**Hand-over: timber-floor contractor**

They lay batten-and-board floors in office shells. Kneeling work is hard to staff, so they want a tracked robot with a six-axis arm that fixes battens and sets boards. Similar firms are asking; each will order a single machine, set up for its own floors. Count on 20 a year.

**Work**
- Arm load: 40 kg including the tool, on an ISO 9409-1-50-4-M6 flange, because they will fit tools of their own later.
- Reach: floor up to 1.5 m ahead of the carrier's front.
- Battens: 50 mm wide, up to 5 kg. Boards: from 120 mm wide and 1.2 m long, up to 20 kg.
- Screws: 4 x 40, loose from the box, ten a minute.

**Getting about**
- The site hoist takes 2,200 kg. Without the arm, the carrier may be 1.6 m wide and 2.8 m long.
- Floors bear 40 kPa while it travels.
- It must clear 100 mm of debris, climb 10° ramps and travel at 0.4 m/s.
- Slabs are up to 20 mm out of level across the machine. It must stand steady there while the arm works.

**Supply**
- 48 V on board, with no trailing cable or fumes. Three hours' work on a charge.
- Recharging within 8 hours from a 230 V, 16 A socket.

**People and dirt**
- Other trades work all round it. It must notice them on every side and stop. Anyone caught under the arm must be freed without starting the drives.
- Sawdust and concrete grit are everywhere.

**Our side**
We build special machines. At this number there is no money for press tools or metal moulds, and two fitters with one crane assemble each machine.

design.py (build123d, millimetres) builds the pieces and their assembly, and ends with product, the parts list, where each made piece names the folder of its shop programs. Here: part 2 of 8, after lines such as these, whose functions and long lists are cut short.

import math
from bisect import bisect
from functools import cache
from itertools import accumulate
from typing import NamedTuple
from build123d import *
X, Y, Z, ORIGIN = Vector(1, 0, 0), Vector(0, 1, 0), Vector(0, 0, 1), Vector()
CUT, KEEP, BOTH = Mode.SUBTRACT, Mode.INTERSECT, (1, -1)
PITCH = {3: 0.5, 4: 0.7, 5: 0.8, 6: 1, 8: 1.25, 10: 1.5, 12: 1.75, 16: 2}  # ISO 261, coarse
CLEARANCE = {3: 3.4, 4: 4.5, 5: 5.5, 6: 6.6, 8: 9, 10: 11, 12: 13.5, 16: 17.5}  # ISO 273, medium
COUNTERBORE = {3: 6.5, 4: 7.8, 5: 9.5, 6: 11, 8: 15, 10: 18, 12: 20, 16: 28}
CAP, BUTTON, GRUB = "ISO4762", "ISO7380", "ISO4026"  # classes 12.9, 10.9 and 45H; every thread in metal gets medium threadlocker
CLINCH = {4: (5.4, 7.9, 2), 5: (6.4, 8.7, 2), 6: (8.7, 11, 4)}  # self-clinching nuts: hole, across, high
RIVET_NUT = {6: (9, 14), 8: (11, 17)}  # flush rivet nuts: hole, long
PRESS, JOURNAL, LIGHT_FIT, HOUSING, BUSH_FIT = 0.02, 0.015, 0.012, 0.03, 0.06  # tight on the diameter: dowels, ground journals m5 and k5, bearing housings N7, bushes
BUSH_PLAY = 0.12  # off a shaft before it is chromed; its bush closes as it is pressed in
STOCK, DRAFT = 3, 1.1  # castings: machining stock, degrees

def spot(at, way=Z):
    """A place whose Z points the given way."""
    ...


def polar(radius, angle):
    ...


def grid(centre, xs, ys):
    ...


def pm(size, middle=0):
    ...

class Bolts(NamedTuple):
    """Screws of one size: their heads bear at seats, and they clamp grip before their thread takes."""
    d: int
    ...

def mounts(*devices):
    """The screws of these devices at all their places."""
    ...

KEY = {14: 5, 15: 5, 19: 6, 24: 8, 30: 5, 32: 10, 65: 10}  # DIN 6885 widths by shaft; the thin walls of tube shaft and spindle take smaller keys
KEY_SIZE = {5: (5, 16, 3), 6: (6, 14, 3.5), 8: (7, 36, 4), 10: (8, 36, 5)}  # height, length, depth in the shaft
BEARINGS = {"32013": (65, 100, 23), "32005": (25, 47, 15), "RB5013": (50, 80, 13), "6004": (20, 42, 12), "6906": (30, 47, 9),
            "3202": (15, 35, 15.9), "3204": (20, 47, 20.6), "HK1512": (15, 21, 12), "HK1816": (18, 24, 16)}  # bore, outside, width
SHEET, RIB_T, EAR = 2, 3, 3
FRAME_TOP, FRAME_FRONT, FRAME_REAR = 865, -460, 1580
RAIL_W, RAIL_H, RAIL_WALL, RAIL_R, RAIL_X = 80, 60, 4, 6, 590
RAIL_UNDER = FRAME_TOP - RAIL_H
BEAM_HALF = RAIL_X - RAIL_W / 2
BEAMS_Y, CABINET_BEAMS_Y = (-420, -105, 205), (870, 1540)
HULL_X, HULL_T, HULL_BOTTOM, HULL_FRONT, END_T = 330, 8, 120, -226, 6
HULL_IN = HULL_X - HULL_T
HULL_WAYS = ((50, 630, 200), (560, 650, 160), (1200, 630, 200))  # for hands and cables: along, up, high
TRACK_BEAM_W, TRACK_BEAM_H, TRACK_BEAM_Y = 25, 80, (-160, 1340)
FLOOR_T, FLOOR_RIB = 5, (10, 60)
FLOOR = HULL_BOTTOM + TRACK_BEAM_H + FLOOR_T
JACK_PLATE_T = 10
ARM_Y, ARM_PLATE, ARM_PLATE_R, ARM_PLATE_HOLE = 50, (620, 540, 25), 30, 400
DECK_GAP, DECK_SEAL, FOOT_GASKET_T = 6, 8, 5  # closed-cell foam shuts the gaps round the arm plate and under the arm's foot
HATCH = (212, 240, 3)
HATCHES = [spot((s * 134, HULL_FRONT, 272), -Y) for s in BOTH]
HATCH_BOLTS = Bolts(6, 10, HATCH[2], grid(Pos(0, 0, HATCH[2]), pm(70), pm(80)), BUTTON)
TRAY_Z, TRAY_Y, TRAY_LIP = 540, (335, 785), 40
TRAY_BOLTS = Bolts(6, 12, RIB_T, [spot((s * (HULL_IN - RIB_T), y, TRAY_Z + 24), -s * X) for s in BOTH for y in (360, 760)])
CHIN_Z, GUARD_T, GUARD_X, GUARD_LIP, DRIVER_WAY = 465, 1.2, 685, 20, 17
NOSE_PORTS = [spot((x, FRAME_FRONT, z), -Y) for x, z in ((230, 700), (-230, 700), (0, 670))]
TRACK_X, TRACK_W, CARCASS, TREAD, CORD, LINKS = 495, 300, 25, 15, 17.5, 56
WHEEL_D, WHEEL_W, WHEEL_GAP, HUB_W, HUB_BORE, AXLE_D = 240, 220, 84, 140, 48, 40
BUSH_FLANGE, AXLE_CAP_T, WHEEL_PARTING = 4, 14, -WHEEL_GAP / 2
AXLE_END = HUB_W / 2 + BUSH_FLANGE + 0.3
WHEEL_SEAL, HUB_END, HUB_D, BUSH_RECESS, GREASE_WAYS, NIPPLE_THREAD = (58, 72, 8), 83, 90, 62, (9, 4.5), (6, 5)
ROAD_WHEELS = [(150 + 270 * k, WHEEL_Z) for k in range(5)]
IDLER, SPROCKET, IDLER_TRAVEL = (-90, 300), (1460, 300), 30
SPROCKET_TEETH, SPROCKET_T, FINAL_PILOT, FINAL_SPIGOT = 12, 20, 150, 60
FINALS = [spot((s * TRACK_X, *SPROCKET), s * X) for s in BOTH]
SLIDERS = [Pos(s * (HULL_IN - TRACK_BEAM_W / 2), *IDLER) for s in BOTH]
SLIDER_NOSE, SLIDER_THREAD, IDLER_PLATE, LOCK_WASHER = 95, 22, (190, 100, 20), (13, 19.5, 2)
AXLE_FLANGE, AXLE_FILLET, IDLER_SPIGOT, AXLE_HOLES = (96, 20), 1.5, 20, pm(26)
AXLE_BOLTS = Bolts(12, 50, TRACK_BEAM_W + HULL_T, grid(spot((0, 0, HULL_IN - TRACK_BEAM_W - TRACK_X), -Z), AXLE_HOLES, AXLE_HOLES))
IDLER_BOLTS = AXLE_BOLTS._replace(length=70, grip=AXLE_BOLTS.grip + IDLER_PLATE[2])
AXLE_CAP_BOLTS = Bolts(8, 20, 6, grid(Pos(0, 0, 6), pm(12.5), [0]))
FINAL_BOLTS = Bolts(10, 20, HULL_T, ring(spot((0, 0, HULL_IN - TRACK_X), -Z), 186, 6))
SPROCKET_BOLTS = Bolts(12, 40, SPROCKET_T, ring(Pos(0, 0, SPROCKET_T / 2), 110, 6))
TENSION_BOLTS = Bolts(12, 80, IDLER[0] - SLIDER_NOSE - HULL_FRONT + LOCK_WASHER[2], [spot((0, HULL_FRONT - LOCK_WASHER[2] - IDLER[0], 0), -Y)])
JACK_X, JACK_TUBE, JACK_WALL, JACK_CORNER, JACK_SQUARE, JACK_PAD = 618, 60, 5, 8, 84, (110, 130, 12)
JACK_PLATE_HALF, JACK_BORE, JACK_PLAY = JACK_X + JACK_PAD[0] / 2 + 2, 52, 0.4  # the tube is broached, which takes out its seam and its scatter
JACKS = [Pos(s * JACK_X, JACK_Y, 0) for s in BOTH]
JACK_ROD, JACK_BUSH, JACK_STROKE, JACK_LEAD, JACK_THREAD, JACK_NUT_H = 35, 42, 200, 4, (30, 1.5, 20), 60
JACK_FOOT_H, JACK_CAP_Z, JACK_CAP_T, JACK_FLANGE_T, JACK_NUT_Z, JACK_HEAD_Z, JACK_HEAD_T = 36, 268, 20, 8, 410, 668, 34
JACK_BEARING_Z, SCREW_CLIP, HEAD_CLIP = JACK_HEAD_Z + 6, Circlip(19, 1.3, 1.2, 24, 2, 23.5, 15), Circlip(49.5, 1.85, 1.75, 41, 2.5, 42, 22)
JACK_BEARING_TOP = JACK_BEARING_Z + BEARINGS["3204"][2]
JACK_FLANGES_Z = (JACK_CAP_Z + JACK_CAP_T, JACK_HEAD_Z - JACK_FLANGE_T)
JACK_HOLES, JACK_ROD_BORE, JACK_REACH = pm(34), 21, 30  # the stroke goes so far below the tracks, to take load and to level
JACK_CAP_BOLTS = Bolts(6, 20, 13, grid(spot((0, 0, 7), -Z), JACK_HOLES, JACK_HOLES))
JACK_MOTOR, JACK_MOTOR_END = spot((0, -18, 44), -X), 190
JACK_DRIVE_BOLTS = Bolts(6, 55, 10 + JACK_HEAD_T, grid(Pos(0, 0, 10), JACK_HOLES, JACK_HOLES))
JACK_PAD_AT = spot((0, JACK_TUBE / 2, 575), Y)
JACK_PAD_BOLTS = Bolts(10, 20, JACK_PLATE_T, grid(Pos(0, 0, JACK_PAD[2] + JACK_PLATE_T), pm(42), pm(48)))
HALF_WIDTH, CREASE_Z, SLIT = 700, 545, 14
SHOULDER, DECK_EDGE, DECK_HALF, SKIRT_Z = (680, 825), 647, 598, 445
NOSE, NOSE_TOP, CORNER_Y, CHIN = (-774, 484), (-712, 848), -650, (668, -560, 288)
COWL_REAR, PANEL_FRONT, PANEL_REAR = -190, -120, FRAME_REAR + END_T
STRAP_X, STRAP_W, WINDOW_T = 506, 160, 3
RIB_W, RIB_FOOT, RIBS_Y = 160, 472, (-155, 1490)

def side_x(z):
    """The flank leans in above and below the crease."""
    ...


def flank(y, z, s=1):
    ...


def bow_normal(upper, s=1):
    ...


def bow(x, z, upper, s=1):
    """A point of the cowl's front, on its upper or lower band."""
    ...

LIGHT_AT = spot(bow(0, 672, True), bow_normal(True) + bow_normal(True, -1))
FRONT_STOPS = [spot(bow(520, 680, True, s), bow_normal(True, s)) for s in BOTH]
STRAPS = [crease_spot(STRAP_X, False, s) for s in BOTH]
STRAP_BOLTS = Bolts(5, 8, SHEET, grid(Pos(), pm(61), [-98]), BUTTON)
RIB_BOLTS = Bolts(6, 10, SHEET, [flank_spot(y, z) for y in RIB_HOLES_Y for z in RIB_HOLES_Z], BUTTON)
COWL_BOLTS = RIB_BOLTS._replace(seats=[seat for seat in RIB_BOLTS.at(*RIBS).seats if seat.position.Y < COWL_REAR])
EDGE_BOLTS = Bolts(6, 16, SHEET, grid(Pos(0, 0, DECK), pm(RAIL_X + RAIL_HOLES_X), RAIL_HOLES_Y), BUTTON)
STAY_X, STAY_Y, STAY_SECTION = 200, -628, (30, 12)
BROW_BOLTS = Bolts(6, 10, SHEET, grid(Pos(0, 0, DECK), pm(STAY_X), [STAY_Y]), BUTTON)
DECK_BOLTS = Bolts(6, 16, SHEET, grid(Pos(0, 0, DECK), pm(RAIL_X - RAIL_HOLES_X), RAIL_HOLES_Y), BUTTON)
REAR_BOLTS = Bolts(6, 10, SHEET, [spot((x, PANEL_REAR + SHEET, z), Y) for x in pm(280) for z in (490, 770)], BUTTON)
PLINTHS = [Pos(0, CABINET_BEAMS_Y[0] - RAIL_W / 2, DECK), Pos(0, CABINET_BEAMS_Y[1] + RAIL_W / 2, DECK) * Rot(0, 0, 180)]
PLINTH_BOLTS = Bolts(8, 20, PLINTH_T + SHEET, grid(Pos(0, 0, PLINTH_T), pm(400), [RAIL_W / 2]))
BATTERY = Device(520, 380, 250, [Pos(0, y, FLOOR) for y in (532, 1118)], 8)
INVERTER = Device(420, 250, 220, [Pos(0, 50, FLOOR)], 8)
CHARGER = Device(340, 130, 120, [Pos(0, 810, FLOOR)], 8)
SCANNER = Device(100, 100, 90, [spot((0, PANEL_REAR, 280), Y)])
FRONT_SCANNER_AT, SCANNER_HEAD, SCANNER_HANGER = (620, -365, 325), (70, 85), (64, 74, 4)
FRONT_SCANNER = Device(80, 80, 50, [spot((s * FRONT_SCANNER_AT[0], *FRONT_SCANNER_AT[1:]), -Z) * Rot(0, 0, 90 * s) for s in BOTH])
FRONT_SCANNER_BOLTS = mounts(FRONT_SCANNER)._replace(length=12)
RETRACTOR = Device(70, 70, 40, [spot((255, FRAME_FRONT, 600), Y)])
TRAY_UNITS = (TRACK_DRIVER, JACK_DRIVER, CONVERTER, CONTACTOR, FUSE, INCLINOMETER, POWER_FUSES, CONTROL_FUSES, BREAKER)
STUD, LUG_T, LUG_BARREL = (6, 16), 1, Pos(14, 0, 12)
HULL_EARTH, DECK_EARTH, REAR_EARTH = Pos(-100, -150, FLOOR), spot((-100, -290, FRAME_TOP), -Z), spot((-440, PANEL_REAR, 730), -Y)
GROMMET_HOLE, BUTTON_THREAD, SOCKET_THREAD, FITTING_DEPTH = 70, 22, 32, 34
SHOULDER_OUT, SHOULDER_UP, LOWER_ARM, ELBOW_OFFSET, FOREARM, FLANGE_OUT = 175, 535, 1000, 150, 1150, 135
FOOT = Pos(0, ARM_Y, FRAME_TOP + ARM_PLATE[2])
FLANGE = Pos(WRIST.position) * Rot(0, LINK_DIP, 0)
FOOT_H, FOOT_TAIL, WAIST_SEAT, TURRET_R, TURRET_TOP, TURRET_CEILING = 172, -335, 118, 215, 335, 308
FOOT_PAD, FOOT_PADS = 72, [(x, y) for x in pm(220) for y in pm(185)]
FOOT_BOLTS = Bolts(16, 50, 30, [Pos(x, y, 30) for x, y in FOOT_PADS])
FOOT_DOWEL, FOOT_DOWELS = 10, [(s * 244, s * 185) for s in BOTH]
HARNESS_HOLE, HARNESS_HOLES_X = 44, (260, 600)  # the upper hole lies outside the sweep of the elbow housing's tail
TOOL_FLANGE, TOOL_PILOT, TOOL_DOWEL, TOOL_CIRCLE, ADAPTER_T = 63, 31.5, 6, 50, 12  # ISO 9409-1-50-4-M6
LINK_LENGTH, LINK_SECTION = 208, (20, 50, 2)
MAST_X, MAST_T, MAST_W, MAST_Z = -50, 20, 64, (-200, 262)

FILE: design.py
MAST_TIE = spot((MAST_X - 0.5, 64, 30), -X) * Rot(0, 0, 90)
COMB_T, COMB_HALF, COMB_BEAM, LEG_X, END_LEG, END_LEG_Z, COLUMN_T = 8, 424, 80, 218, 44, -215, 10
LINK_END = (FLANGE * Pos(FLANGE_OUT + ADAPTER_T + LINK_LENGTH, 0, 0)).position
TOOL = Pos(LINK_END - Vector(MAST_X, COMB_T + MAST_W / 2, 96))
MAST_BOLTS = Bolts(6, 30, COLUMN_T + COMB_T, [spot((MAST_X + MAST_T / 2, -COLUMN_T, z), -Y) for z in (-20, -100, -180)])
COLUMN_BOLTS = Bolts(6, 16, COMB_T, [spot((-MAST_X - MAST_T / 2, COMB_T, z), Y) for z in (-20, -100, -180)])
COMB_SLOTS_X, COMB_SLOTS_Z, CYLINDER_PORTS = (-315, -125, 125, 315), (-22, -38, -54), (24, 172)
WORK_Y, DRIVER_D, FEED = -75, 54, 100
GUIDE_Z, CARRIAGE_Z, SLIDE_Y, SLIDE_T, SLIDE_Z = (-235, 25), -84, -26, 12, (-132, -20)
GUIDE_PITCH, SMALL_WASHER = 40, (3.2, 7, 0.5)  # MGN15 rail; ISO 7089 M3
GUIDE_BOLTS = Bolts(3, 12, 5.5, [spot((0, -COLUMN_T - 5.5, z), -Y) for z in range(-225, 25, 2 * GUIDE_PITCH)])
CARRIAGE_BOLTS = Bolts(3, 16, SLIDE_T + SMALL_WASHER[2], grid(spot((0, SLIDE_Y - SLIDE_T - SMALL_WASHER[2], CARRIAGE_Z), -Y), pm(12.5), pm(12.5)))
CLAMPS, CLAMP_T, CLAMP_SLIT = [Pos(0, WORK_Y, z) for z in (-49, -119)], 12, 3
CLAMP_BOLTS = Bolts(5, 20, SLIDE_T, grid(spot((0, SLIDE_Y - WORK_Y, 0), Y), pm(27), [0]))
PINCH_BOLTS = Bolts(4, 20, 12.5, [spot((11, -38, 0), X)])
CYLINDER_AT, CYLINDER_THREAD, BRACKET_H = Pos(38, SLIDE_Y - SLIDE_T / 2, 50), (16, 1.5), 16
BRACKET_BOLTS = Bolts(5, 20, COLUMN_T, [spot((x, 0, 42), Y) for x in pm(15, 38)])
NOSE_AT, NOSE_HOLDER_H, NOSE_NECK, NOSE_THREAD = Pos(0, WORK_Y, -317), 16, 20, (16, 1.5)
NOSE_TIP, NOSE_FORK, NOSE_BORE, NOSE_GUIDE = -90, -46, 10, (12, 42)
NOSE_BRANCH = Pos(0, 0, NOSE_FORK) * Rot(-30, 0, 0) * Pos(0, 0, 42)
# A guided cylinder behind the comb draws the nose 15 clear of a gripped batten, and sets it down on the batten for the screw
NOSE_TRAVEL, NOSE_ON_BATTEN, NOSE_CYLINDER, NOSE_BODY, NOSE_PISTON, NOSE_YOKE_T = 40, 25, (26, 64), (51, 170), (12, 63, 75), 10
NOSE_LIFT, NOSE_RODS, NOSE_LIFT_PORTS = Pos(20, COMB_T + NOSE_CYLINDER[1] / 2, NOSE_AT.position.Z + NOSE_HOLDER_H), grid(Pos(), [0], pm(16)), (66, 112)
NOSE_BOLTS = Bolts(5, 25, NOSE_HOLDER_H, grid(spot((0, 0, -NOSE_HOLDER_H), -Z), [0], pm(26)))
NOSE_LIFT_BOLTS = Bolts(5, 25, COLUMN_T + COMB_T, [spot((NOSE_LIFT.position.X, -COLUMN_T, z), -Y) for z in (-174, -208)], BUTTON)
COLUMN_FOOT_BOLTS = NOSE_LIFT_BOLTS.at(Pos(-2 * NOSE_LIFT.position.X, 0, 0))._replace(length=16, grip=COLUMN_T)
GRIPPERS, GRIPPER, GRIPPER_SPACER = [Pos(s * LEG_X, WORK_Y, -312) for s in BOTH], (62, 100, 64), 25
GRIPPER_BOLTS = Bolts(6, 45, COMB_T + GRIPPER_SPACER, grid(spot((0, COMB_T - WORK_Y, 36), Y), pm(14), [0]))
THROTTLES, THROTTLE_PORT = Bolts(5, 4, 0, [spot((x, -GRIPPER[1] / 2, 46), -Y) for x in pm(12)]), spot((0, 16, 9), Y)
JAWS, JAW_OPEN, JAW_STROKE, FINGER_T = [gripper * Rot(0, 0, turn) for gripper in GRIPPERS for turn in (0, 180)], 30, 10, 8
FINGER_BOLTS = Bolts(5, 16, FINGER_T, grid(spot((0, JAW_OPEN + FINGER_T, -13), Y), pm(9), [0]), BUTTON)
# A guided cylinder behind each outer leg lowers its cup past fingers and nose
END_LEG_X, LIFT_SQUARE, LIFT_BORE, LIFT_STROKE, LIFT_BODY, LIFT_PORTS, YOKE = COMB_HALF - END_LEG / 2, 40, 25, 150, (14, 204), (36, 182), (38, 30, 8)
LIFTS, LIFT_GUIDES = [Pos(s * END_LEG_X, COMB_T + LIFT_SQUARE / 2, END_LEG_Z) for s in BOTH], [Pos(s * 14, s * 11) for s in BOTH]
LIFT_BOLTS = Bolts(5, 16, COMB_T, [spot((0, -LIFT_SQUARE / 2 - COMB_T, z), -Y) for z in (LIFT_BODY[0] + 6, LIFT_BODY[1] - 6)], BUTTON)
CUP_PLATE_T, CUP_AT, CUP_THREAD, CAMERA_AT = 10, (44, 12), (14, 1), (0, -28)
CUP_PLATES = [lift * Pos(0, 0, -CUP_PLATE_T / 2) * Rot(0, 90 - 90 * s, 0) for lift, s in zip(LIFTS, BOTH)]
CUP_PLATE_BOLTS = Bolts(5, 16, CUP_PLATE_T, grid(spot((0, 0, -CUP_PLATE_T), -Z), pm(11), [0]))
CAMERA_PLATE = Pos(-END_LEG_X, COMB_T / 2, END_LEG_Z - CUP_PLATE_T / 2)
CAMERA_BOLTS = Bolts(4, 20, CUP_PLATE_T, grid(spot((0, 0, -CUP_PLATE_T / 2), -Z), pm(12), [0]))


# ---- Features: each acts on the BuildPart that is open

def block(xs, ys, zs, r=0, axis=Z, mode=Mode.ADD):
    """A box between limits; r rounds the edges along axis."""
    with BuildPart(mode=Mode.PRIVATE) as box:
        with Locations([tuple(sum(span) / 2 for span in (xs, ys, zs))]):
            Box(*(abs(b - a) for a, b in (xs, ys, zs)))
        if r:
            fillet(box.edges().filter_by(Axis(ORIGIN, axis)), r)
    add(box.part, mode=mode)


def rod(d, span, *places, mode=Mode.ADD):
    """Cylinders along the Z of each place."""
    with Locations([place * Pos(0, 0, sum(span) / 2) for place in places or [Pos()]]):
        Cylinder(d / 2, abs(span[1] - span[0]), mode=mode)


def bore(d, span, *places):
    rod(d, span, *places, mode=CUT)


def outline(points):
    """A sketch through corners (x, y) or (x, y, radius)."""
    if sum(a[0] * b[1] - a[1] * b[0] for a, b in zip(points, [*points[1:], points[0]])) < 0:
        points = points[::-1]
    with BuildSketch(mode=Mode.PRIVATE) as sketch:
        Polygon(*(p[:2] for p in points), align=None)
        for radius in sorted({p[2] for p in points if len(p) > 2}):
            corners = [Vector(p[:2]) for p in points if p[2:] == (radius,)]
            fillet([v for v in sketch.vertices() if any((Vector(v) - c).length < 1e-4 for c in corners)], radius)
    return sketch.sketch


def mirrored(half):
    """The corners of a symmetric outline, from those of its right half."""
    return [*half, *((-x, *rest) for x, *rest in half[::-1] if x)]


def panel(width, height, r):
    with BuildSketch(mode=Mode.PRIVATE) as sketch:
        if 2 * r < min(width, height):
            RectangleRounded(width, height, r)
        else:
            SlotOverall(max(width, height), 2 * r, rotation=90 * (height > width))
    return sketch.sketch


def prism(sketch, span, *places, mode=Mode.ADD):
    """Extrudes a sketch along the Z of each place."""
    solids = [Solid.extrude(Pos(0, 0, span[0]) * face, Z * (span[1] - span[0])) for face in sketch.faces()]
    add([place * solid for place in places or [Pos()] for solid in solids], mode=mode)


def tapered(levels, place=Pos(), mode=Mode.ADD):
    """A drafted pad or pocket through rounded rectangles (z, width, height, radius)."""
    loft([place * Pos(0, 0, z) * panel(*size) for z, *size in levels], ruled=True, mode=mode)


def turned(profile, *places, edge=0.5, mode=Mode.ADD):
    """Revolves corners (diameter, z) or (diameter, z, radius) about the Z of each place; square outer corners get a lead-in chamfer."""
    points = [(d / 2, *rest) for d, *rest in profile]
    sense = sum(a[0] * b[1] - a[1] * b[0] for a, b in zip(points, [*points[1:], points[0]]))
    corners = []
    for before, here, after in zip([points[-1], *points], points, [*points[1:], points[0]]):
        back, on = Vector(before[:2]) - Vector(here[:2]), Vector(after[:2]) - Vector(here[:2])
        square = abs(back.dot(on)) < 1e-6 and on.cross(back).Z * sense > 0 and min(back.length, on.length) > 2.5 * edge
        if edge and square and here[0] and len(here) == 2:
            corners += [tuple(Vector(here) + leg.normalized() * edge)[:2] for leg in (back, on)]
        else:
            corners.append(here)
    solid = Solid.revolve((Plane.XZ * outline(corners)).face(), 360, Axis.Z)
    add([place * solid for place in places or [Pos()]], mode=mode)


def sleeve(inside, outside, span, edge=0.5):
    turned([(inside, span[0]), (outside, span[0]), (outside, span[1]), (inside, span[1])], edge=edge)


def stepped(start, *steps, inside=0):
    """The profile of a shaft from z = start, through steps (diameter, up to z)."""
    levels = [start, *(z for _, z in steps)]
    return [(inside, start), *((d, z) for (d, top), bottom in zip(steps, levels) for z in (bottom, top)), (inside, levels[-1])]


def seat(d, depth, *places, lead=0.6):
    """A bored seat below each place, with its lead-in."""
    turned([(0, 0), (d + 2 * lead, 0), (d, -lead), (d, -depth), (0, -depth)], *places, edge=0, mode=CUT)


def bearing_seat(name, *places, lead=0.6, tight=HOUSING):
    seat(BEARINGS[name][1] - tight, BEARINGS[name][2], *places, lead=lead)


def clear(bolts, sink=0):
    """Clearance holes through the grip, counterbored by sink above the seats."""
    d, wide = CLEARANCE[bolts.d], COUNTERBORE[bolts.d]
    turned(stepped(-bolts.grip - 0.5, (d, 0), (wide, sink)) if sink else stepped(-bolts.grip - 0.5, (d, 0.5)), *bolts.seats, edge=0, mode=CUT)


def tap(bolts, through=0):
    """Tapped holes beyond the grip: through so much metal, or blind with the tap drill's point."""
    pitch = PITCH[bolts.d]
    if through:
        return bore(bolts.d, (-bolts.grip - through - 0.5, 0.5 - bolts.grip), *bolts.seats)
    core, end = round(bolts.d - pitch, 1), -bolts.length - 2 * pitch
    turned([(0, 0.5 - bolts.grip), (bolts.d, 0.5 - bolts.grip), (bolts.d, end), (core, end), (core, end - 2 * pitch), (0, end - 2 * pitch - 0.3 * core)],
           *bolts.seats, edge=0, mode=CUT)


def clinch_holes(wall, *sets):
    for bolts in sets:
        bore(CLINCH[bolts.d][0], (-wall - 0.5, 0.5), *bolts.mouths)


def rivet_holes(wall, *sets):
    for bolts in sets:
        bore(RIVET_NUT[bolts.d][0], (-wall - 0.5, 0.5), *bolts.mouths)


def stud_hole(place, wall=SHEET):
    bore(STUD[0], (-wall - 0.5, 0.5), place)


def dowel_holes(d, depth, *places):
    """Reamed blind below each place, with the drill's point."""
    turned([(0, 0.5), (d, 0.5), (d, -depth), (0, -depth - 0.3 * d)], *places, edge=0, mode=CUT)


def set_screw_hole(bolts):
    bore(bolts.d, (-bolts.length - 2, 2), *bolts.seats)


def key_spot(shaft, z):
    """Where the key lies in a shaft, on its +X side."""
    return spot((shaft / 2 - KEY_SIZE[KEY[shaft]][2], 0, z), X)


def key(shaft, z, mode=Mode.ADD):
    """A parallel key on a shaft, or its seat."""
    height, length, _ = KEY_SIZE[KEY[shaft]]
    prism(panel(KEY[shaft], length, KEY[shaft] / 2), (0, height), key_spot(shaft, z), mode=mode)


def keyway_top(shaft):
    height, _, depth = KEY_SIZE[KEY[shaft]]
    return shaft / 2 - depth + height + 0.3


def keyway(shaft, span):
    block((0, keyway_top(shaft)), pm(KEY[shaft] / 2), span, mode=CUT)


def tooth_half(module, teeth, radius, backlash):
    """Half the angle of a 20 degree involute tooth at that radius."""
    pitch, pressure = module * teeth / 2, math.radians(20)
    roll = math.acos(min(pitch * math.cos(pressure) / radius, 1))
    return math.degrees((math.pi * module / 2 - backlash) / (2 * pitch) + math.tan(pressure) - pressure - math.tan(roll) + roll)


def backlash(gear):
    return gear.play * gear.module


def gear_sketch(gear):
    """Involute teeth, the first on +X."""
    pitch = gear.module * gear.teeth / 2
    root, tip = pitch - 1.25 * gear.module, pitch + gear.module
    foot = max(root, pitch * math.cos(math.radians(20)))
    flank_points = [(r, tooth_half(gear.module, gear.teeth, r, backlash(gear))) for r in (foot, pitch, tip)]
    step, edges = 360 / gear.teeth, []
    for k in range(gear.teeth):
        up, down = ([polar(r, k * step + s * half) for r, half in flank_points] for s in (-1, 1))
        gap = [k * step + flank_points[0][1], (k + 1) * step - flank_points[0][1]]
        floor = [down[0], *([polar(root, angle) for angle in gap] if foot > root else []), polar(foot, gap[1])]
        edges += [Edge.make_three_point_arc(*up), Edge.make_line(up[2], down[2]), Edge.make_three_point_arc(*down[::-1])]
        edges += [Edge.make_line(a, b) for a, b in zip(floor, floor[1:])]
    return Face(Wire(edges))


def spline_minor(spline):
    """The diameter over the tips of a hub's spline."""
    return spline.module * (spline.teeth - 2)


def spline_bore(spline, span):
    bore(spline_minor(spline), span)
    prism(gear_sketch(spline), span, mode=CUT)


def draft_ends(axis, span, pull, reach):
    """Gives draft from the parting to both ends of a casting along axis; they stand at span where they lie reach from the parting."""
    slope, far = math.tan(math.radians(DRAFT)), 700
    half = [(span[0] + (far - reach) * slope, far), (span[1] - (far - reach) * slope, far)]
    corners = [(span[0] - reach * slope, 0), *half, (span[1] + reach * slope, 0), *((x, -y) for x, y in half[::-1])]
    prism(outline(corners), pm(1500), Location(Plane(ORIGIN, axis, axis.cross(pull))), mode=KEEP)


def sheet_normal(face):
    return sum((a.cross(b) for a, b in zip(face, [*face[1:], face[0]])), Vector()).normalized()


def folded(faces, inside, t=SHEET, radii=()):
    """Bent sheet. Faces are sharp-cornered polygons of one surface, and the first edge of each lies on an edge of an earlier one.
    The metal lies on the side of the first face that looks along inside; bends have one thickness as inner radius, unless radii says more."""
    faces = [[Vector(p) for p in face] for face in faces]
    if sheet_normal(faces[0]).dot(inside) > 0:
        faces[0].reverse()
    bends, setback = [], [[0] * len(face) for face in faces]
    for k in range(1, len(faces)):
        a, b = faces[k][:2]
        parent, side = next((j, i) for j in range(k) for i in range(len(faces[j]))
                            if all((faces[j][(i + n) % len(faces[j])] - a).cross((b - a).normalized()).length < 1e-3 for n in (0, 1)))
        run = (faces[parent][(side + 1) % len(faces[parent])] - faces[parent][side]).normalized()
        if run.dot(b - a) > 0:
            faces[k] = [b, a, *faces[k][:1:-1]]
        first, second = sheet_normal(faces[parent]), sheet_normal(faces[k])
        angle = math.atan2(first.cross(second).dot(run), first.dot(second))
        radius = (radii[k - 1] if k <= len(radii) else t) + t * (angle > 0)
        setback[parent][side] = setback[k][0] = radius * math.tan(abs(angle) / 2)
        bends.append((parent, side, k, run, first, angle, radius))
    flats = []
    for face, backs in zip(faces, setback):
        ways = [(b - a).normalized() for a, b in zip(face, [*face[1:], face[0]])]
        normal = sheet_normal(face)
        flats.append([p + (ways[i] * backs[i - 1] - ways[i - 1] * backs[i]) / ways[i - 1].cross(ways[i]).dot(normal) for i, p in enumerate(face)])
    solids = [Solid.extrude(Face(Wire.make_polygon(flat)), sheet_normal(flat) * -t) for flat in flats]
    for parent, side, k, run, normal, angle, radius in bends:
        start = flats[parent][side]
        low = max(0, (flats[k][1] - start).dot(run))
        high = min((p - start).dot(run) for p in (flats[parent][(side + 1) % len(flats[parent])], flats[k][0]))
        a, b = start + run * low, start + run * high
        cut = Face(Wire.make_polygon([a, b, b - normal * t, a - normal * t]))
        solids.append(Solid.revolve(cut, abs(math.degrees(angle)), Axis(a - normal * math.copysign(radius, angle), run * math.copysign(1, angle))))
    add(solids)


def tray(place, width, height, depth):
    """A sheet tray: its face at place, four flanges bent back."""
    corners = [Vector(x * width / 2, y * height / 2) for x, y in ((1, 1), (-1, 1), (-1, -1), (1, -1))]
    flanges = []
    for a, b in zip(corners, [*corners[1:], corners[0]]):
        relief = (b - a).normalized() * 2 * SHEET
        flanges.append([a + relief, b - relief, b - relief - Z * depth, a + relief - Z * depth])
    folded([[(place * Pos(p)).position for p in face] for face in (corners, *flanges)], -place.z_axis.direction)


# ---- Sculpted bodies

def section(x, y0, y1, z0, z1, n, mid, slope, side):
    """The outline across X at x: y0 to y1 wide at height mid, z0 to z1 high. n: 2 an ellipse, 3 full, 6 nearly square; (above, below) if they differ. Both halves lean in from mid by slope, the draft."""
    y, half, edges = (y0 + y1) / 2, (y1 - y0) / 2, []
    for high, power in zip((z1 - mid, z0 - mid), n if isinstance(n, tuple) else (n, n)):
        if abs(high) < 1e-6:
            edges.append(Edge.make_line((x, y1, mid), (x, y0, mid)))
            continue
        lean = min(slope * abs(high), 0.6 * half)
        turns = [k * math.pi / 400 for k in range(401)]
        rise = [abs(math.sin(t)) ** (2 / power) if 0 < k < 400 else 0 for k, t in enumerate(turns)]
        fine = [Vector(x, y + (half - lean * r) * math.copysign(abs(math.cos(t)) ** (2 / power), math.cos(t)), mid + high * r) for t, r in zip(turns, rise)]
        run = [0, *accumulate((b - a).length for a, b in zip(fine, fine[1:]))]
        spots = [(bisect(run, s := run[-1] * k / 12) - 1, s) for k in range(1, 12)]
        points = [fine[0], *(fine[i] + (fine[i + 1] - fine[i]) * ((s - run[i]) / (run[i + 1] - run[i])) for i, s in spots), fine[-1]]
        ways = [Vector(0, -lean, way * high).normalized() * (run[-1] / 12) for way in (1, -1)]
        edges.append(Edge.make_spline(points, ways, parameters=list(range(13)), scale=False))
    return Wire([edges[side < 0], Edge.make_line((x, y0, mid), (x, y1, mid))] if side else edges)


def rounded(s, depth, how):
    """Rows that close the end s over depth: a "dome", a barrel about "y" or "z" (which narrows at its tip, for draft), or "flat" with an edge of that radius."""
    x, y0, y1, z0, z1, n, mid = s
    y, out = (y0 + y1) / 2, []
    for f in (0.12, 0.2, 0.3, 0.4, 0.5, 0.6, 0.7, 0.8, 0.87, 0.93, 0.97, 0.99, 1):
        fy, fz = {"dome": (f, f), "y": (1, f), "z": (f, 1 - (1 - f) ** 4 * 1.3), "flat": (1, 1)}[how]
        edge = abs(depth) * (1 - f) * (how == "flat")
        out.append((x + depth * (1 - math.sqrt(1 - f * f)), y + (y0 - y) * fy + edge, y + (y1 - y) * fy - edge, mid + (z0 - mid) * fz + edge, mid + (z1 - mid) * fz - edge, n, mid))
    return out


def even(rows):
    """Rows at even steps, on curves that pass through the given ones and never overshoot them: a loft through uneven sections bulges."""
    flat = [(*r[:5], *(r[5] if isinstance(r[5], tuple) else (r[5], r[5])), r[6]) for r in rows]
    steps = [math.hypot(b[0] - a[0], max(abs(v - u) for u, v in zip(a[1:5], b[1:5]))) for a, b in zip(flat, flat[1:])]
    rates = [[(v - u) / h for u, v in zip(a, b)] for a, b, h in zip(flat, flat[1:], steps)]
    slopes = [rates[0], *([2 * p * q / (p + q) if p * q > 0 else 0 for p, q in zip(a, b)] for a, b in zip(rates, rates[1:])), rates[-1]]
    out, count = [], min(max(round(sum(steps) / 15), 20), 40)
    for i in range(count):
        s, k = i * sum(steps) / (count - 1), 0
        while k < len(steps) - 1 and s > steps[k]:
            s, k = s - steps[k], k + 1
        t, h = s / steps[k], steps[k]
        r = [(1 + 2 * t) * (1 - t) ** 2 * a + t * (1 - t) ** 2 * h * p + t * t * (3 - 2 * t) * b + t * t * (t - 1) * h * q for a, b, p, q in zip(flat[k], flat[k + 1], slopes[k], slopes[k + 1])]
        out.append((*r[:5], (r[5], r[6]), r[7]))
    return out


def laid(rows, wall, start, end, past):
    rows = [(*r[:5], r[5] if len(r) > 5 else 2.5, r[6] if len(r) > 6 else (r[3] + r[4]) / 2) for r in rows]
    if wall:
        slope = lambda k, i: (rows[min(k + 1, len(rows) - 1)][i] - rows[max(k - 1, 0)][i]) / (rows[min(k + 1, len(rows) - 1)][0] - rows[max(k - 1, 0)][0])
        rows = [(r[0], *(r[i] + wall * math.hypot(1, slope(k, i)) * (1 if i % 2 else -1) for i in range(1, 5)), *r[5:]) for k, r in enumerate(rows)]
    for way, how in ((1, start), (-1, end)):
        first, rest = (rows[0], rows[1:]) if way > 0 else (rows[-1], rows[-2::-1])
        first = (first[0] + way * (wall if how else -past * bool(wall)), *first[1:])
        rows = ((rounded(first, way * max(how[0] - wall, 1), how[1]) if how else [first]) + rest)[::way]
    return even(rows)


def body(rows, wall=0.0, start=None, end=None, side=0, past=1.0, draft=1.5, at=Plane.XY):
    """A smooth solid along X through rows (x, y0, y1, z0, z1, n, mid); n and mid may be left off; mid = z0 (a flat bottom) is for solid bodies with square or dome ends only.
    start, end: (depth, "dome", "y", "z" or "flat") closes that end inside the first or last x, round or with an edge radius, and the next row lies further in than depth; None cuts it square and leaves it open.
    With wall: the room inside, which runs past an open end. side: 1 or -1 gives only what lies above or below mid; a room then reaches 1 past it, so that a half shell is the one less the other. at: where X, Y and Z lie."""
    rows = [(*r[:6], r[6] - side * bool(wall)) for r in laid(rows, wall, start, end, past)]
    near = [(rows[max(k - 1, 0)], rows[min(k + 1, len(rows) - 1)]) for k in range(len(rows))]
    steep = [min(math.hypot(1, max(abs(b[1] - a[1]), abs(b[2] - a[2])) / (b[0] - a[0])), 4) for a, b in near]
    return Solid.make_loft([at * section(*r, math.tan(math.radians(draft)) * s, side) for r, s in zip(rows, steep)])


# ---- Frame

SIDE_VIEW, FRONT_VIEW = Location(Plane.YZ), Location(Plane.XZ)


def box_section(width, height, wall, r, span, place):
    prism(panel(width, height, r), span, place)
    prism(panel(width - 2 * wall, height - 2 * wall, r - wall), span, place, mode=CUT)


def axle_holes(centre):
    return grid(centre, AXLE_HOLES, AXLE_HOLES)


def make_hull_side():
    with BuildPart() as part:
        prism(outline([(HULL_FRONT + 40, HULL_BOTTOM - 8, 20), (TRACK_BEAM_Y[1] + 40, HULL_BOTTOM - 8, 20), (FRAME_REAR, 170), (FRAME_REAR, RAIL_UNDER), (FRAME_FRONT, RAIL_UNDER),
                       (FRAME_FRONT, CHIN_Z), (HULL_FRONT - 8, CHIN_Z, 20), (HULL_FRONT - 8, 135, 20)]), pm(HULL_T / 2), SIDE_VIEW)
        for y, z, high in HULL_WAYS:
            prism(panel(380, high, 40), pm(HULL_T), SIDE_VIEW * Pos(y, z), mode=CUT)
        bore(AXLE_D + 0.4, pm(HULL_T), *(SIDE_VIEW * Pos(at) for at in ROAD_WHEELS))
        hole, guide = CLEARANCE[AXLE_BOLTS.d], IDLER_SPIGOT + 0.4
        bore(hole, pm(HULL_T), *(place for at in ROAD_WHEELS for place in axle_holes(SIDE_VIEW * Pos(at))))
        prism(panel(guide + 2 * IDLER_TRAVEL, guide, guide / 2), pm(HULL_T), SIDE_VIEW * Pos(IDLER), mode=CUT)
        prism(panel(hole + 2 * (AXLE_HOLES[1] + IDLER_TRAVEL), hole, hole / 2), pm(HULL_T), *grid(SIDE_VIEW * Pos(IDLER), [0], AXLE_HOLES), mode=CUT)
        bore(FINAL_PILOT + 0.4, pm(HULL_T), SIDE_VIEW * Pos(SPROCKET))
        clear(FINAL_BOLTS.at(Pos(HULL_T / 2 - HULL_X, 0, 0) * FINALS[0]))
        tap(TRAY_BOLTS.at(Pos(HULL_T / 2 - HULL_X, 0, 0)), through=HULL_T)
    return part.part


def make_track_beam():
    with BuildPart() as part:
        block(pm(TRACK_BEAM_W / 2), TRACK_BEAM_Y, pm(TRACK_BEAM_H / 2))
        bore(CLEARANCE[AXLE_BOLTS.d], pm(TRACK_BEAM_W), *(place for y, _ in ROAD_WHEELS for place in axle_holes(SIDE_VIEW * Pos(y, 0))))
    return part.part


def make_hull_floor():
    with BuildPart() as part:
        block(pm(HULL_IN), (HULL_FRONT + END_T, FRAME_REAR), (FLOOR - FLOOR_T, FLOOR), 3)
        rivet_holes(FLOOR_T, mounts(BATTERY, INVERTER, CHARGER))
        stud_hole(HULL_EARTH, FLOOR_T)
    return part.part


def make_floor_rib():
    """Ties the track beams together against the moment of the overhung wheels."""
    with BuildPart() as part:
        block(pm(HULL_IN - TRACK_BEAM_W), pm(FLOOR_RIB[0] / 2), pm(FLOOR_RIB[1] / 2))
    return part.part


def make_hull_front():
    with BuildPart() as part:
        block(pm(HULL_IN), (HULL_FRONT, HULL_FRONT + END_T), (140, CHIN_Z), 3, Y)
        prism(panel(110, 180, 20), (-END_T - 1, 1), *HATCHES, mode=CUT)
        tap(HATCH_BOLTS.at(*HATCHES), through=END_T)
        clear(TENSION_BOLTS.at(*SLIDERS))
    return part.part


def make_hull_hatch():
    with BuildPart() as part:
        prism(panel(*HATCH[:2], 6), (0, HATCH[2]))
        clear(HATCH_BOLTS)
    return part.part


def make_hull_rear():
    with BuildPart() as part:
        block(pm(HULL_X + 10), (FRAME_REAR, PANEL_REAR), (170, RAIL_UNDER + 30), 6, Y)
        block(pm(240), (FRAME_REAR - 1, PANEL_REAR + 1), (520, 750), 30, Y, CUT)  # air way behind the rear vents
        tap(REAR_BOLTS, through=END_T)
        tap(mounts(SCANNER), through=END_T)
    return part.part


def make_jack_plate():
    with BuildPart() as part:
        prism(outline(mirrored([(JACK_PLATE_HALF, CHIN_Z, 3), (JACK_PLATE_HALF, 660, 8), (RAIL_X + RAIL_W / 2, RAIL_UNDER + 25, 8)])), (-FRAME_FRONT, JACK_PLATE_T - FRAME_FRONT), FRONT_VIEW)
        bore(HARNESS_HOLE, (0, JACK_PLATE_T), *NOSE_PORTS)
        tap(mounts(RETRACTOR), through=JACK_PLATE_T)
        prism(panel(230, 80, 20), pm(20, -FRAME_FRONT), *grid(FRONT_VIEW, pm(480), [740]), mode=CUT)  # room for the jack motors
        clear(JACK_PAD_BOLTS.at(*(jack * JACK_PAD_AT for jack in JACKS)))
    return part.part


def make_jack_gusset():
    """Stands behind a jack, and leads its fore-and-aft moment into side rail and jack shelf."""
    back, low = RIBS_Y[0] - RIB_W / 2 - 4, RIB_FOOT + RIB_T
    with BuildPart() as part:
        prism(outline([(FRAME_FRONT, low), (FRAME_FRONT + 110, low), (back, RAIL_UNDER - 30), (back, RAIL_UNDER), (FRAME_FRONT, RAIL_UNDER)]), pm(END_T / 2), SIDE_VIEW)
    return part.part


def make_jack_shelf():
    """Ties the jack plate's lower corner to the hull side, and roofs the track's front."""
    with BuildPart() as part:
        block(pm((JACK_PLATE_HALF - HULL_X) / 2), (FRAME_FRONT, RIBS_Y[0] - RIB_W / 2), (RIB_FOOT - 1, RIB_FOOT + RIB_T), 3)
    return part.part


def make_scanner_hanger():
    """Hangs from the jack shelf; its web screens the scanner from what the track throws."""
    ahead, behind, thick = SCANNER_HANGER
    with BuildPart() as part:
        folded(strip([(-ahead, 0), (behind, 0), (behind, RIB_FOOT - 1 - FRONT_SCANNER_AT[2])], pm(FRONT_SCANNER.width / 2), SIDE_VIEW), Z, thick)
        clinch_holes(thick, FRONT_SCANNER_BOLTS.within(Pos(FRONT_SCANNER_AT)))
    return part.part


def make_chin_plate():
    """Shuts the hull under its nose; the hoses' slack lies on it."""
    with BuildPart() as part:
        block(pm(HULL_IN), (FRAME_FRONT, HULL_FRONT + END_T), (CHIN_Z, CHIN_Z + SHEET), 3)
    return part.part


def make_cross_beam():
    with BuildPart() as part:
        box_section(RAIL_W, RAIL_H, RAIL_WALL, RAIL_R, pm(BEAM_HALF), SIDE_VIEW)
    return part.part

def make_cabinet_beam():
    with BuildPart() as part:
        box_section(RAIL_W, RAIL_H, RAIL_WALL, RAIL_R, pm(BEAM_HALF), SIDE_VIEW)
        rivet_holes(RAIL_WALL, PLINTH_BOLTS.at(PLINTHS[0]).within(Pos(0, CABINET_BEAMS_Y[0], FRAME_TOP - RAIL_H / 2)))
    return part.part


def make_side_rail():
    with BuildPart() as part:
        box_section(RAIL_W, RAIL_H, RAIL_WALL, RAIL_R, (FRAME_FRONT, FRAME_REAR), spot(ORIGIN, Y))
        for bolts in (EDGE_BOLTS, DECK_BOLTS):
            rivet_holes(RAIL_WALL, bolts.within(Pos(RAIL_X, 0, FRAME_TOP - RAIL_H / 2)))
    return part.part


def make_nose_stay():
    with BuildPart() as part:
        block(pm(STAY_SECTION[0] / 2), (STAY_Y - 12, FRAME_FRONT), (FRAME_TOP - STAY_SECTION[1], FRAME_TOP))
        tap(BROW_BOLTS.within(Pos(STAY_X, 0, 0)), through=STAY_SECTION[1])
    return part.part


def arm_plate_outline(margin=0):
    return panel(ARM_PLATE[0] + 2 * margin, ARM_PLATE[1] + 2 * margin, ARM_PLATE_R + margin)


def make_arm_plate():
    with BuildPart() as part:
        prism(arm_plate_outline(), (-ARM_PLATE[2], 0))
        bore(ARM_PLATE_HOLE, (-30, 1))  # reaches the waist reducer's screws
        bore(DRIVER_WAY, (0, 800), *mounts(INVERTER).within(FOOT).seats)  # a long driver reaches the inverter's screws
        tap(FOOT_BOLTS, through=ARM_PLATE[2])
        bore(FOOT_DOWEL - PRESS, (-30, 1), *(Pos(at) for at in FOOT_DOWELS))
    return part.part


def make_deck_seal():
    """Stuck round the arm plate's edge; deck and hatch squeeze it by a quarter."""
    with BuildPart() as part:
        prism(arm_plate_outline(DECK_SEAL) - arm_plate_outline(), (-ARM_PLATE[2], DECK_SEAL - ARM_PLATE[2]))
    return part.part


def make_foot_gasket():
    """Lies under the foot's rim and tail, and over the driver's ways in the arm plate."""
    with BuildPart() as part:
        rod(516, (0, FOOT_GASKET_T))
        block((FOOT_TAIL, 0), pm(118), (0, FOOT_GASKET_T), 14)
        bore(ARM_PLATE_HOLE + 40, (0, FOOT_GASKET_T))
        bore(FOOT_PAD + 4, (0, FOOT_GASKET_T), *(Pos(at) for at in FOOT_PADS))
    return part.part


def strip(profile, span, place):
    """The faces of a sheet bent to one profile (x, y), along the Z of place."""
    return [[(place * Pos(*p)).position for p in ((*a, span[0]), (*a, span[1]), (*b, span[1]), (*b, span[0]))] for a, b in zip(profile, profile[1:])]


def make_panel_rib():
    def inner(z):
        return side_x(z) - SHEET * math.hypot(1, side_x(z + 1) - side_x(z))

    profile = [(HULL_X, RIB_FOOT), *((inner(z), z) for z in (RIB_FOOT, CREASE_Z, RAIL_UNDER)), (RAIL_X - 20, RAIL_UNDER)]
    with BuildPart() as part:
        folded(strip(profile, pm(RIB_W / 2), FRONT_VIEW), Z, RIB_T)
        clinch_holes(RIB_T, RIB_BOLTS)
    return part.part


def make_electric_tray():
    under = TRAY_Z - RIB_T
    with BuildPart() as part:
        folded(strip([(-HULL_IN, under + TRAY_LIP), (-HULL_IN, under), (HULL_IN, under), (HULL_IN, under + TRAY_LIP)], [-y for y in TRAY_Y], FRONT_VIEW), X, RIB_T)
        clear(TRAY_BOLTS)
        clinch_holes(RIB_T, mounts(*TRAY_UNITS))
    return part.part


def make_track_guard():
    """Roofs a track from rib to rib, and keeps what it throws out of the electrics' bays."""
    lip = RIB_FOOT + GUARD_LIP
    with BuildPart() as part:
        folded(strip([(HULL_X, lip), (HULL_X, RIB_FOOT), (GUARD_X, RIB_FOOT), (GUARD_X, lip)], pm((RIBS_Y[1] - RIBS_Y[0] - RIB_W) / 2), FRONT_VIEW), X, GUARD_T)
    return part.part


# ---- Running gear

def wheel_body():
    """Twin dished rims on one hub, as poured."""
    rim, end, hub = WHEEL_D + 2 * STOCK, WHEEL_W / 2 + STOCK, HUB_END + STOCK
    half = [(0, hub), (HUB_D, hub), (HUB_D + 4, 58, 5), (212, 58, 8), (216, end), (rim, end)]
    with BuildPart() as part:
        turned([*half, (rim + 5.6, WHEEL_PARTING), *((d, -z, *r) for d, z, *r in half[::-1])], edge=0)
    return part.part


def wheel_core():
    with BuildPart() as part:
        wide, hub = HUB_BORE - 2 * STOCK, HUB_END + STOCK
        turned([(0, -hub - 30), (wide - 5, -hub - 30), (wide, -hub), (wide, hub), (wide - 5, hub + 30), (0, hub + 30)], edge=0)
    return part.part


def wheel_ring_core():
    """The groove between the rims, in which the guide lugs of the track run."""
    half = [(80, 48, 8), (170, 48, 20), (190, WHEEL_GAP / 2, 20), (220, WHEEL_GAP / 2)]
    with BuildPart() as part:
        tapered([(WHEEL_PARTING, 290, 290, 6), (-WHEEL_PARTING, 284, 284, 6)])  # print
        bore(200, pm(WHEEL_GAP))
        turned([*half, *((d, -z, *r) for d, z, *r in half[::-1])], edge=0)
    return part.part


def make_road_wheel():
    with BuildPart() as part:
        add(wheel_body())
        add([wheel_core(), wheel_ring_core()], mode=CUT)
        turned(stepped(-WHEEL_W / 2, (WHEEL_D, WHEEL_W / 2)), edge=1, mode=KEEP)
        ends, faces = ([spot((0, 0, s * z), s * Z) for s in BOTH] for z in (HUB_END, HUB_W / 2))
        bore(HUB_D + 10, (0, 10), *ends)
        seat(*WHEEL_SEAL[1:], *ends)
        bore(BUSH_RECESS, (0, 10), *faces)
        seat(HUB_BORE - BUSH_FIT, HUB_W / 2, *faces)
    return part.part


def axle(bolts, *spigot):
    """The last step of the spigot ends at the flange."""
    (across, thick), face, (along, out) = AXLE_FLANGE, spigot[-1][1], GREASE_WAYS
    with BuildPart() as part:
        turned([*stepped(HULL_IN - TRACK_X + 1, *spigot, (across, face + thick))[:-1], (WHEEL_SEAL[0], face + thick, AXLE_FILLET),
                (WHEEL_SEAL[0], -AXLE_END), *stepped(-AXLE_END, (AXLE_D - BUSH_PLAY, AXLE_END))[1:]], edge=1)
        turned([(0, AXLE_END), (along, AXLE_END), (along, -out), (0, -out - 0.3 * along)], edge=0, mode=CUT)
        bore(out, (0, AXLE_D), spot(ORIGIN, Y))
        tap(bolts, through=thick)
        tap(AXLE_CAP_BOLTS.at(Pos(0, 0, AXLE_END)))
    return part.part


def make_stub_axle():
    return axle(AXLE_BOLTS, (AXLE_D, HULL_X - TRACK_X))


def make_idler_axle():
    return axle(IDLER_BOLTS, (IDLER_SPIGOT, HULL_X - TRACK_X + 1), (AXLE_D, HULL_X - TRACK_X + IDLER_PLATE[2]))


def make_idler_plate():
    """Bridges the hull's slot, and spreads the pull of both runs of the track."""
    with BuildPart() as part:
        prism(panel(*IDLER_PLATE[:2], 20), (0, IDLER_PLATE[2]))
        bore(AXLE_D + 0.4, (0, IDLER_PLATE[2]))
        bore(CLEARANCE[IDLER_BOLTS.d], (0, IDLER_PLATE[2]), *axle_holes(Pos()))
    return part.part


def make_axle_cap():
    with BuildPart() as part:
        turned(stepped(0, (WHEEL_SEAL[0], AXLE_CAP_T)), edge=1)
        bore(NIPPLE_THREAD[0], (0, AXLE_CAP_T))
        clear(AXLE_CAP_BOLTS, sink=9)
    return part.part


def make_idler_slider():
    with BuildPart() as part:
        block(pm(TRACK_BEAM_W / 2), (-SLIDER_NOSE, 45), pm(40), 5, X)
        bore(CLEARANCE[IDLER_BOLTS.d], pm(TRACK_BEAM_W), *axle_holes(SIDE_VIEW))
        block(pm(TRACK_BEAM_W), (SLIDER_THREAD - SLIDER_NOSE, -22), pm(13), 5, X, CUT)  # the tension screw's tip runs in here
        tap(TENSION_BOLTS, through=SLIDER_THREAD)
    return part.part


def make_sprocket():
    root, step = WHEEL_D / 2, 360 / SPROCKET_TEETH
    tooth = outline([(root - 6, -23), (root + 20, -9, 6), (root + 20, 9, 6), (root - 6, 23)])
    with BuildPart() as part:
        rod(WHEEL_D, pm(SPROCKET_T / 2))
        prism(tooth, pm(SPROCKET_T / 2), *(Rot(0, 0, k * step) for k in range(SPROCKET_TEETH)))
        fillet([edge for edge in part.edges().filter_by(Axis.Z) if abs(edge.center().length - root) < 0.01], 8)
        bore(FINAL_SPIGOT + 0.4, pm(SPROCKET_T))
        clear(SPROCKET_BOLTS)
    return part.part


def track_links():
    """A place on the belt's inner face for each link, Z outward; a sprocket tooth stands in the first."""
    centres = [Vector(0, *at) for at in (SPROCKET, IDLER, ROAD_WHEELS[0], ROAD_WHEELS[-1])]
    runs = [b - a for a, b in zip(centres, [*centres[1:], centres[0]])]
    normals = [0, *(math.degrees(math.atan2(-run.Y, run.Z)) % 360 for run in runs), 360]
    legs = []
    for k, centre in enumerate([*centres, centres[0]]):
        wrap = normals[k + 1] - normals[k]
        legs.append((math.radians(wrap) * (WHEEL_D / 2 + CORD), centre, ORIGIN, normals[k], wrap))
        legs += [(run.length, centre, run, normals[k + 1], 0) for run in runs[k:k + 1]]
    ends, links = list(accumulate(leg[0] for leg in legs)), []
    for k in range(LINKS):
        along = k * ends[-1] / LINKS
        leg = bisect(ends, along)
        length, centre, run, angle, wrap = legs[leg]
        share = 1 - (ends[leg] - along) / length
        out = Vector(0, *polar(1, angle + wrap * share))
        links.append(spot(centre + run * share + out * WHEEL_D / 2, out))
    return links


def make_track():
    def loop(reach):
        with BuildSketch(mode=Mode.PRIVATE) as sketch:
            Polygon(SPROCKET, IDLER, ROAD_WHEELS[0], ROAD_WHEELS[-1], align=None)
            offset(amount=WHEEL_D / 2 + reach)
        return sketch.sketch

    links = track_links()
    zigzag = [(22, 0), (64, 24), (106, 0), (TRACK_W / 2 - 2, 24)]
    with BuildPart() as part:
        prism(loop(CARCASS) - loop(0), pm(TRACK_W / 2), SIDE_VIEW)
        bars = [outline([*((s * x, y - 33) for x, y in zigzag), *((s * x, y + 9) for x, y in zigzag[::-1])]) for s in BOTH]
        prism(bars[0] + bars[1], (CARCASS - 6, CARCASS + TREAD), *links)
        prism(outline([(-16, 4), (16, 4), (7, -26), (-7, -26)]), pm(10), *(link * Pos(x, 0, 0) * SIDE_VIEW for link in links for x in pm(28)))  # guide lugs
        prism(outline(mirrored([(13, -22), (13, 22)])), (-4, CARCASS + 1), *links, mode=CUT)  # windows for the sprocket's teeth
        split(bisect_by=Plane.XY)
    return part.part


def make_track_gearmotor():
    face = HULL_X - TRACK_X
    with BuildPart() as part:
        turned(stepped(face - 270, (110, face - 205), (140, face - HULL_T), (FINAL_PILOT, face), (212, face + 14), (168, -48)), edge=1)
        bore(80.1, (-110, 0))
        tap(FINAL_BOLTS, through=14)
    return part.part


def make_track_output():
    with BuildPart() as part:
        turned(stepped(-109.9, (80, -47.9), (136, -SPROCKET_T / 2), (FINAL_SPIGOT, SPROCKET_T / 2)), edge=1)
        tap(SPROCKET_BOLTS)
    return part.part


def make_wheel_bush():
    with BuildPart() as part:
        turned(stepped(-36, (HUB_BORE, 0), (WHEEL_SEAL[0], BUSH_FLANGE), inside=AXLE_D))
    return part.part


def make_grease_nipple():
    with BuildPart() as part:
        turned(stepped(-NIPPLE_THREAD[1], (NIPPLE_THREAD[0], 3), (4.5, 6), (6.5, 10)))
        prism(hexagon(7), (0, 3))
    return part.part


# ---- Jacks

def make_jack_tube():
    with BuildPart() as part:
        box_section(JACK_TUBE, JACK_TUBE, JACK_WALL, JACK_CORNER, (JACK_FLANGES_Z[0] + JACK_FLANGE_T, JACK_FLANGES_Z[1]), Pos())
        prism(panel(JACK_BORE, JACK_BORE, 4), JACK_FLANGES_Z, mode=CUT)
    return part.part


def make_jack_flange():
    with BuildPart() as part:
        prism(panel(JACK_SQUARE, JACK_SQUARE, 6), (0, JACK_FLANGE_T))
        prism(panel(JACK_BORE + 0.6, JACK_BORE + 0.6, 4), (0, JACK_FLANGE_T), mode=CUT)
        tap(JACK_CAP_BOLTS.at(Pos(0, 0, -JACK_CAP_T)), through=JACK_FLANGE_T)
    return part.part


def make_jack_pad():
    with BuildPart() as part:
        prism(panel(*JACK_PAD[:2], 6), (0, JACK_PAD[2]))
        tap(JACK_PAD_BOLTS, through=JACK_PAD[2])
    return part.part


def make_jack_cap():
    with BuildPart() as part:
        prism(panel(JACK_SQUARE, JACK_SQUARE, 6), (0, JACK_CAP_T))
        seat(JACK_BUSH - BUSH_FIT, JACK_CAP_T, spot(ORIGIN, -Z))
        clear(JACK_CAP_BOLTS, sink=8)
    return part.part


def make_jack_head():
    bearing = JACK_BEARING_Z - JACK_HEAD_Z - JACK_HEAD_T
    with BuildPart() as part:
        prism(panel(JACK_SQUARE, JACK_SQUARE, 6), (-JACK_HEAD_T, 0))
        seat(BEARINGS["3204"][1] - HOUSING, JACK_BEARING_TOP - JACK_HEAD_Z, spot((0, 0, -JACK_HEAD_T), -Z))
        bore(HEAD_CLIP.groove, (bearing - HEAD_CLIP.groove_width, bearing))
        bore(BEARINGS["3204"][1] - 7, (-JACK_HEAD_T, 0))
        clear(JACK_DRIVE_BOLTS)
    return part.part


JACK_FOOT_BOLTS = Bolts(10, 40, JACK_FOOT_H - 16, [spot((0, 0, 12), -Z)])


def make_jack_rod():
    thread, pitch, length = JACK_THREAD
    with BuildPart() as part:
        turned(stepped(JACK_FOOT_H - 4, (JACK_ROD - BUSH_PLAY, JACK_NUT_Z), (thread - 2.3, JACK_NUT_Z + 4), (thread, JACK_NUT_Z + length)), edge=0.4)
        end = JACK_NUT_Z + length - JACK_STROKE - 20
        turned([(0, JACK_NUT_Z + length), (JACK_ROD_BORE, JACK_NUT_Z + length), (JACK_ROD_BORE, end), (0, end - 0.3 * JACK_ROD_BORE)], edge=0, mode=CUT)  # room for the lead screw
        tap(JACK_FOOT_BOLTS)
    return part.part


def make_jack_foot():
    with BuildPart() as part:
        turned([(0, 0), (92, 0), (92, 9), (46, 24), (46, JACK_FOOT_H), (0, JACK_FOOT_H)], edge=1)
        seat(JACK_ROD + 0.1, 4, Pos(0, 0, JACK_FOOT_H))
        clear(JACK_FOOT_BOLTS, sink=13)
    return part.part


def make_jack_nut():
    across = JACK_BORE - JACK_PLAY
    with BuildPart() as part:
        prism(panel(across, across, 6), (0, JACK_NUT_H))
        bore(JACK_THREAD[0], (0, JACK_THREAD[2] + 1))
        bore(20.1, (0, JACK_NUT_H))
    return part.part


def make_jack_screw():
    with BuildPart() as part:
        lowest = JACK_NUT_Z - JACK_REACH
        turned(stepped(lowest + 12, (20, lowest + JACK_NUT_H + JACK_STROKE), (28, JACK_BEARING_Z), (20 + LIGHT_FIT, JACK_HEAD_Z + JACK_HEAD_T), (14, JACK_HEAD_Z + JACK_HEAD_T + 46)))
        turned(stepped(JACK_BEARING_TOP, (SCREW_CLIP.rim, JACK_BEARING_TOP + SCREW_CLIP.groove_width), inside=SCREW_CLIP.groove), edge=0, mode=CUT)
        key(14, JACK_HEAD_Z + JACK_HEAD_T + 26)
    return part.part


def make_jack_gearmotor():
    with BuildPart() as part:
        prism(panel(JACK_SQUARE, JACK_SQUARE, 6), (0, 10))
        rod(66, (10, 62))
        block(pm(24), (-42, 0), (14, 62), 4)
        turned(stepped(24, (20, 46), (60, 170), (50, JACK_MOTOR_END)), JACK_MOTOR, edge=1)
        bore(26.1, (0, 52))
        clear(JACK_DRIVE_BOLTS)
    return part.part


def make_jack_output():
    with BuildPart() as part:
        sleeve(14, 26, (0, 51.9))
        keyway(14, (0, 52))
    return part.part


# ---- Cowl and panels

def cowl_corner(z, upper, s):
    return bow(side_x(z), z, upper, s)


def make_upper_cowl():
    top, low = SHOULDER[1] - 7, CREASE_Z + SLIT
    tip, crown = bow(0, NOSE[1] + SLIT, True), Vector(0, *NOSE_TOP)
    faces = [[tip, crown, cowl_corner(top, True, s), cowl_corner(low, True, s)] for s in BOTH]
    faces += [[cowl_corner(low, True, s), cowl_corner(top, True, s), flank(COWL_REAR - 8, top + 4, s), flank(COWL_REAR, low, s)] for s in BOTH]
    with BuildPart() as part:
        folded(faces, Y)
        for s in BOTH:  # status light's slot
            facet = Location(Plane(LIGHT_AT.position, (crown - tip).cross(bow_normal(True, s)), bow_normal(True, s)))
            prism(outline([(0, -75), (s * 12.5, -75, 10), (s * 12.5, 75, 10), (0, 75)]), pm(8), facet, mode=CUT)
        bore(BUTTON_THREAD + 0.5, pm(5), *FRONT_STOPS)
        clear(COWL_BOLTS)
    return part.part


def make_lower_cowl():
    tip, arch, low = bow(0, NOSE[1] - 1, False), 350, CHIN[2]
    faces = [[bow(0, arch + 4, False), tip, cowl_corner(CREASE_Z - 1, False, s), cowl_corner(low, False, s), bow(524, low + 5, False, s), bow(428, arch, False, s)] for s in BOTH]
    faces += [[cowl_corner(low, False, s), cowl_corner(CREASE_Z - 1, False, s), flank(COWL_REAR, CREASE_Z - 1, s), flank(COWL_REAR, SKIRT_Z - 5, s),
               flank(-320, 415, s), flank(-365, low, s)] for s in BOTH]
    with BuildPart() as part:
        folded(faces, Y)
        clear(COWL_BOLTS)
        clear(STRAP_BOLTS.at(*STRAPS))
    return part.part


def make_cowl_strap():
    """Ties the two bands together behind the slit."""
    fold = bow_normal(True).get_angle(bow_normal(False))
    knee = Vector(-SHEET * math.tan(math.radians(fold / 2)), -SHEET)
    with BuildPart() as part:
        folded(strip([(-115, -SHEET), tuple(knee)[:2], tuple(knee + Vector(polar(70, -fold)))[:2]], pm(STRAP_W / 2), SIDE_VIEW), -Z)
        clinch_holes(SHEET, STRAP_BOLTS)
    return part.part


def make_cowl_window():
    with BuildPart() as part:
        prism(panel(390, 42, 3), (0, WINDOW_T))
    return part.part
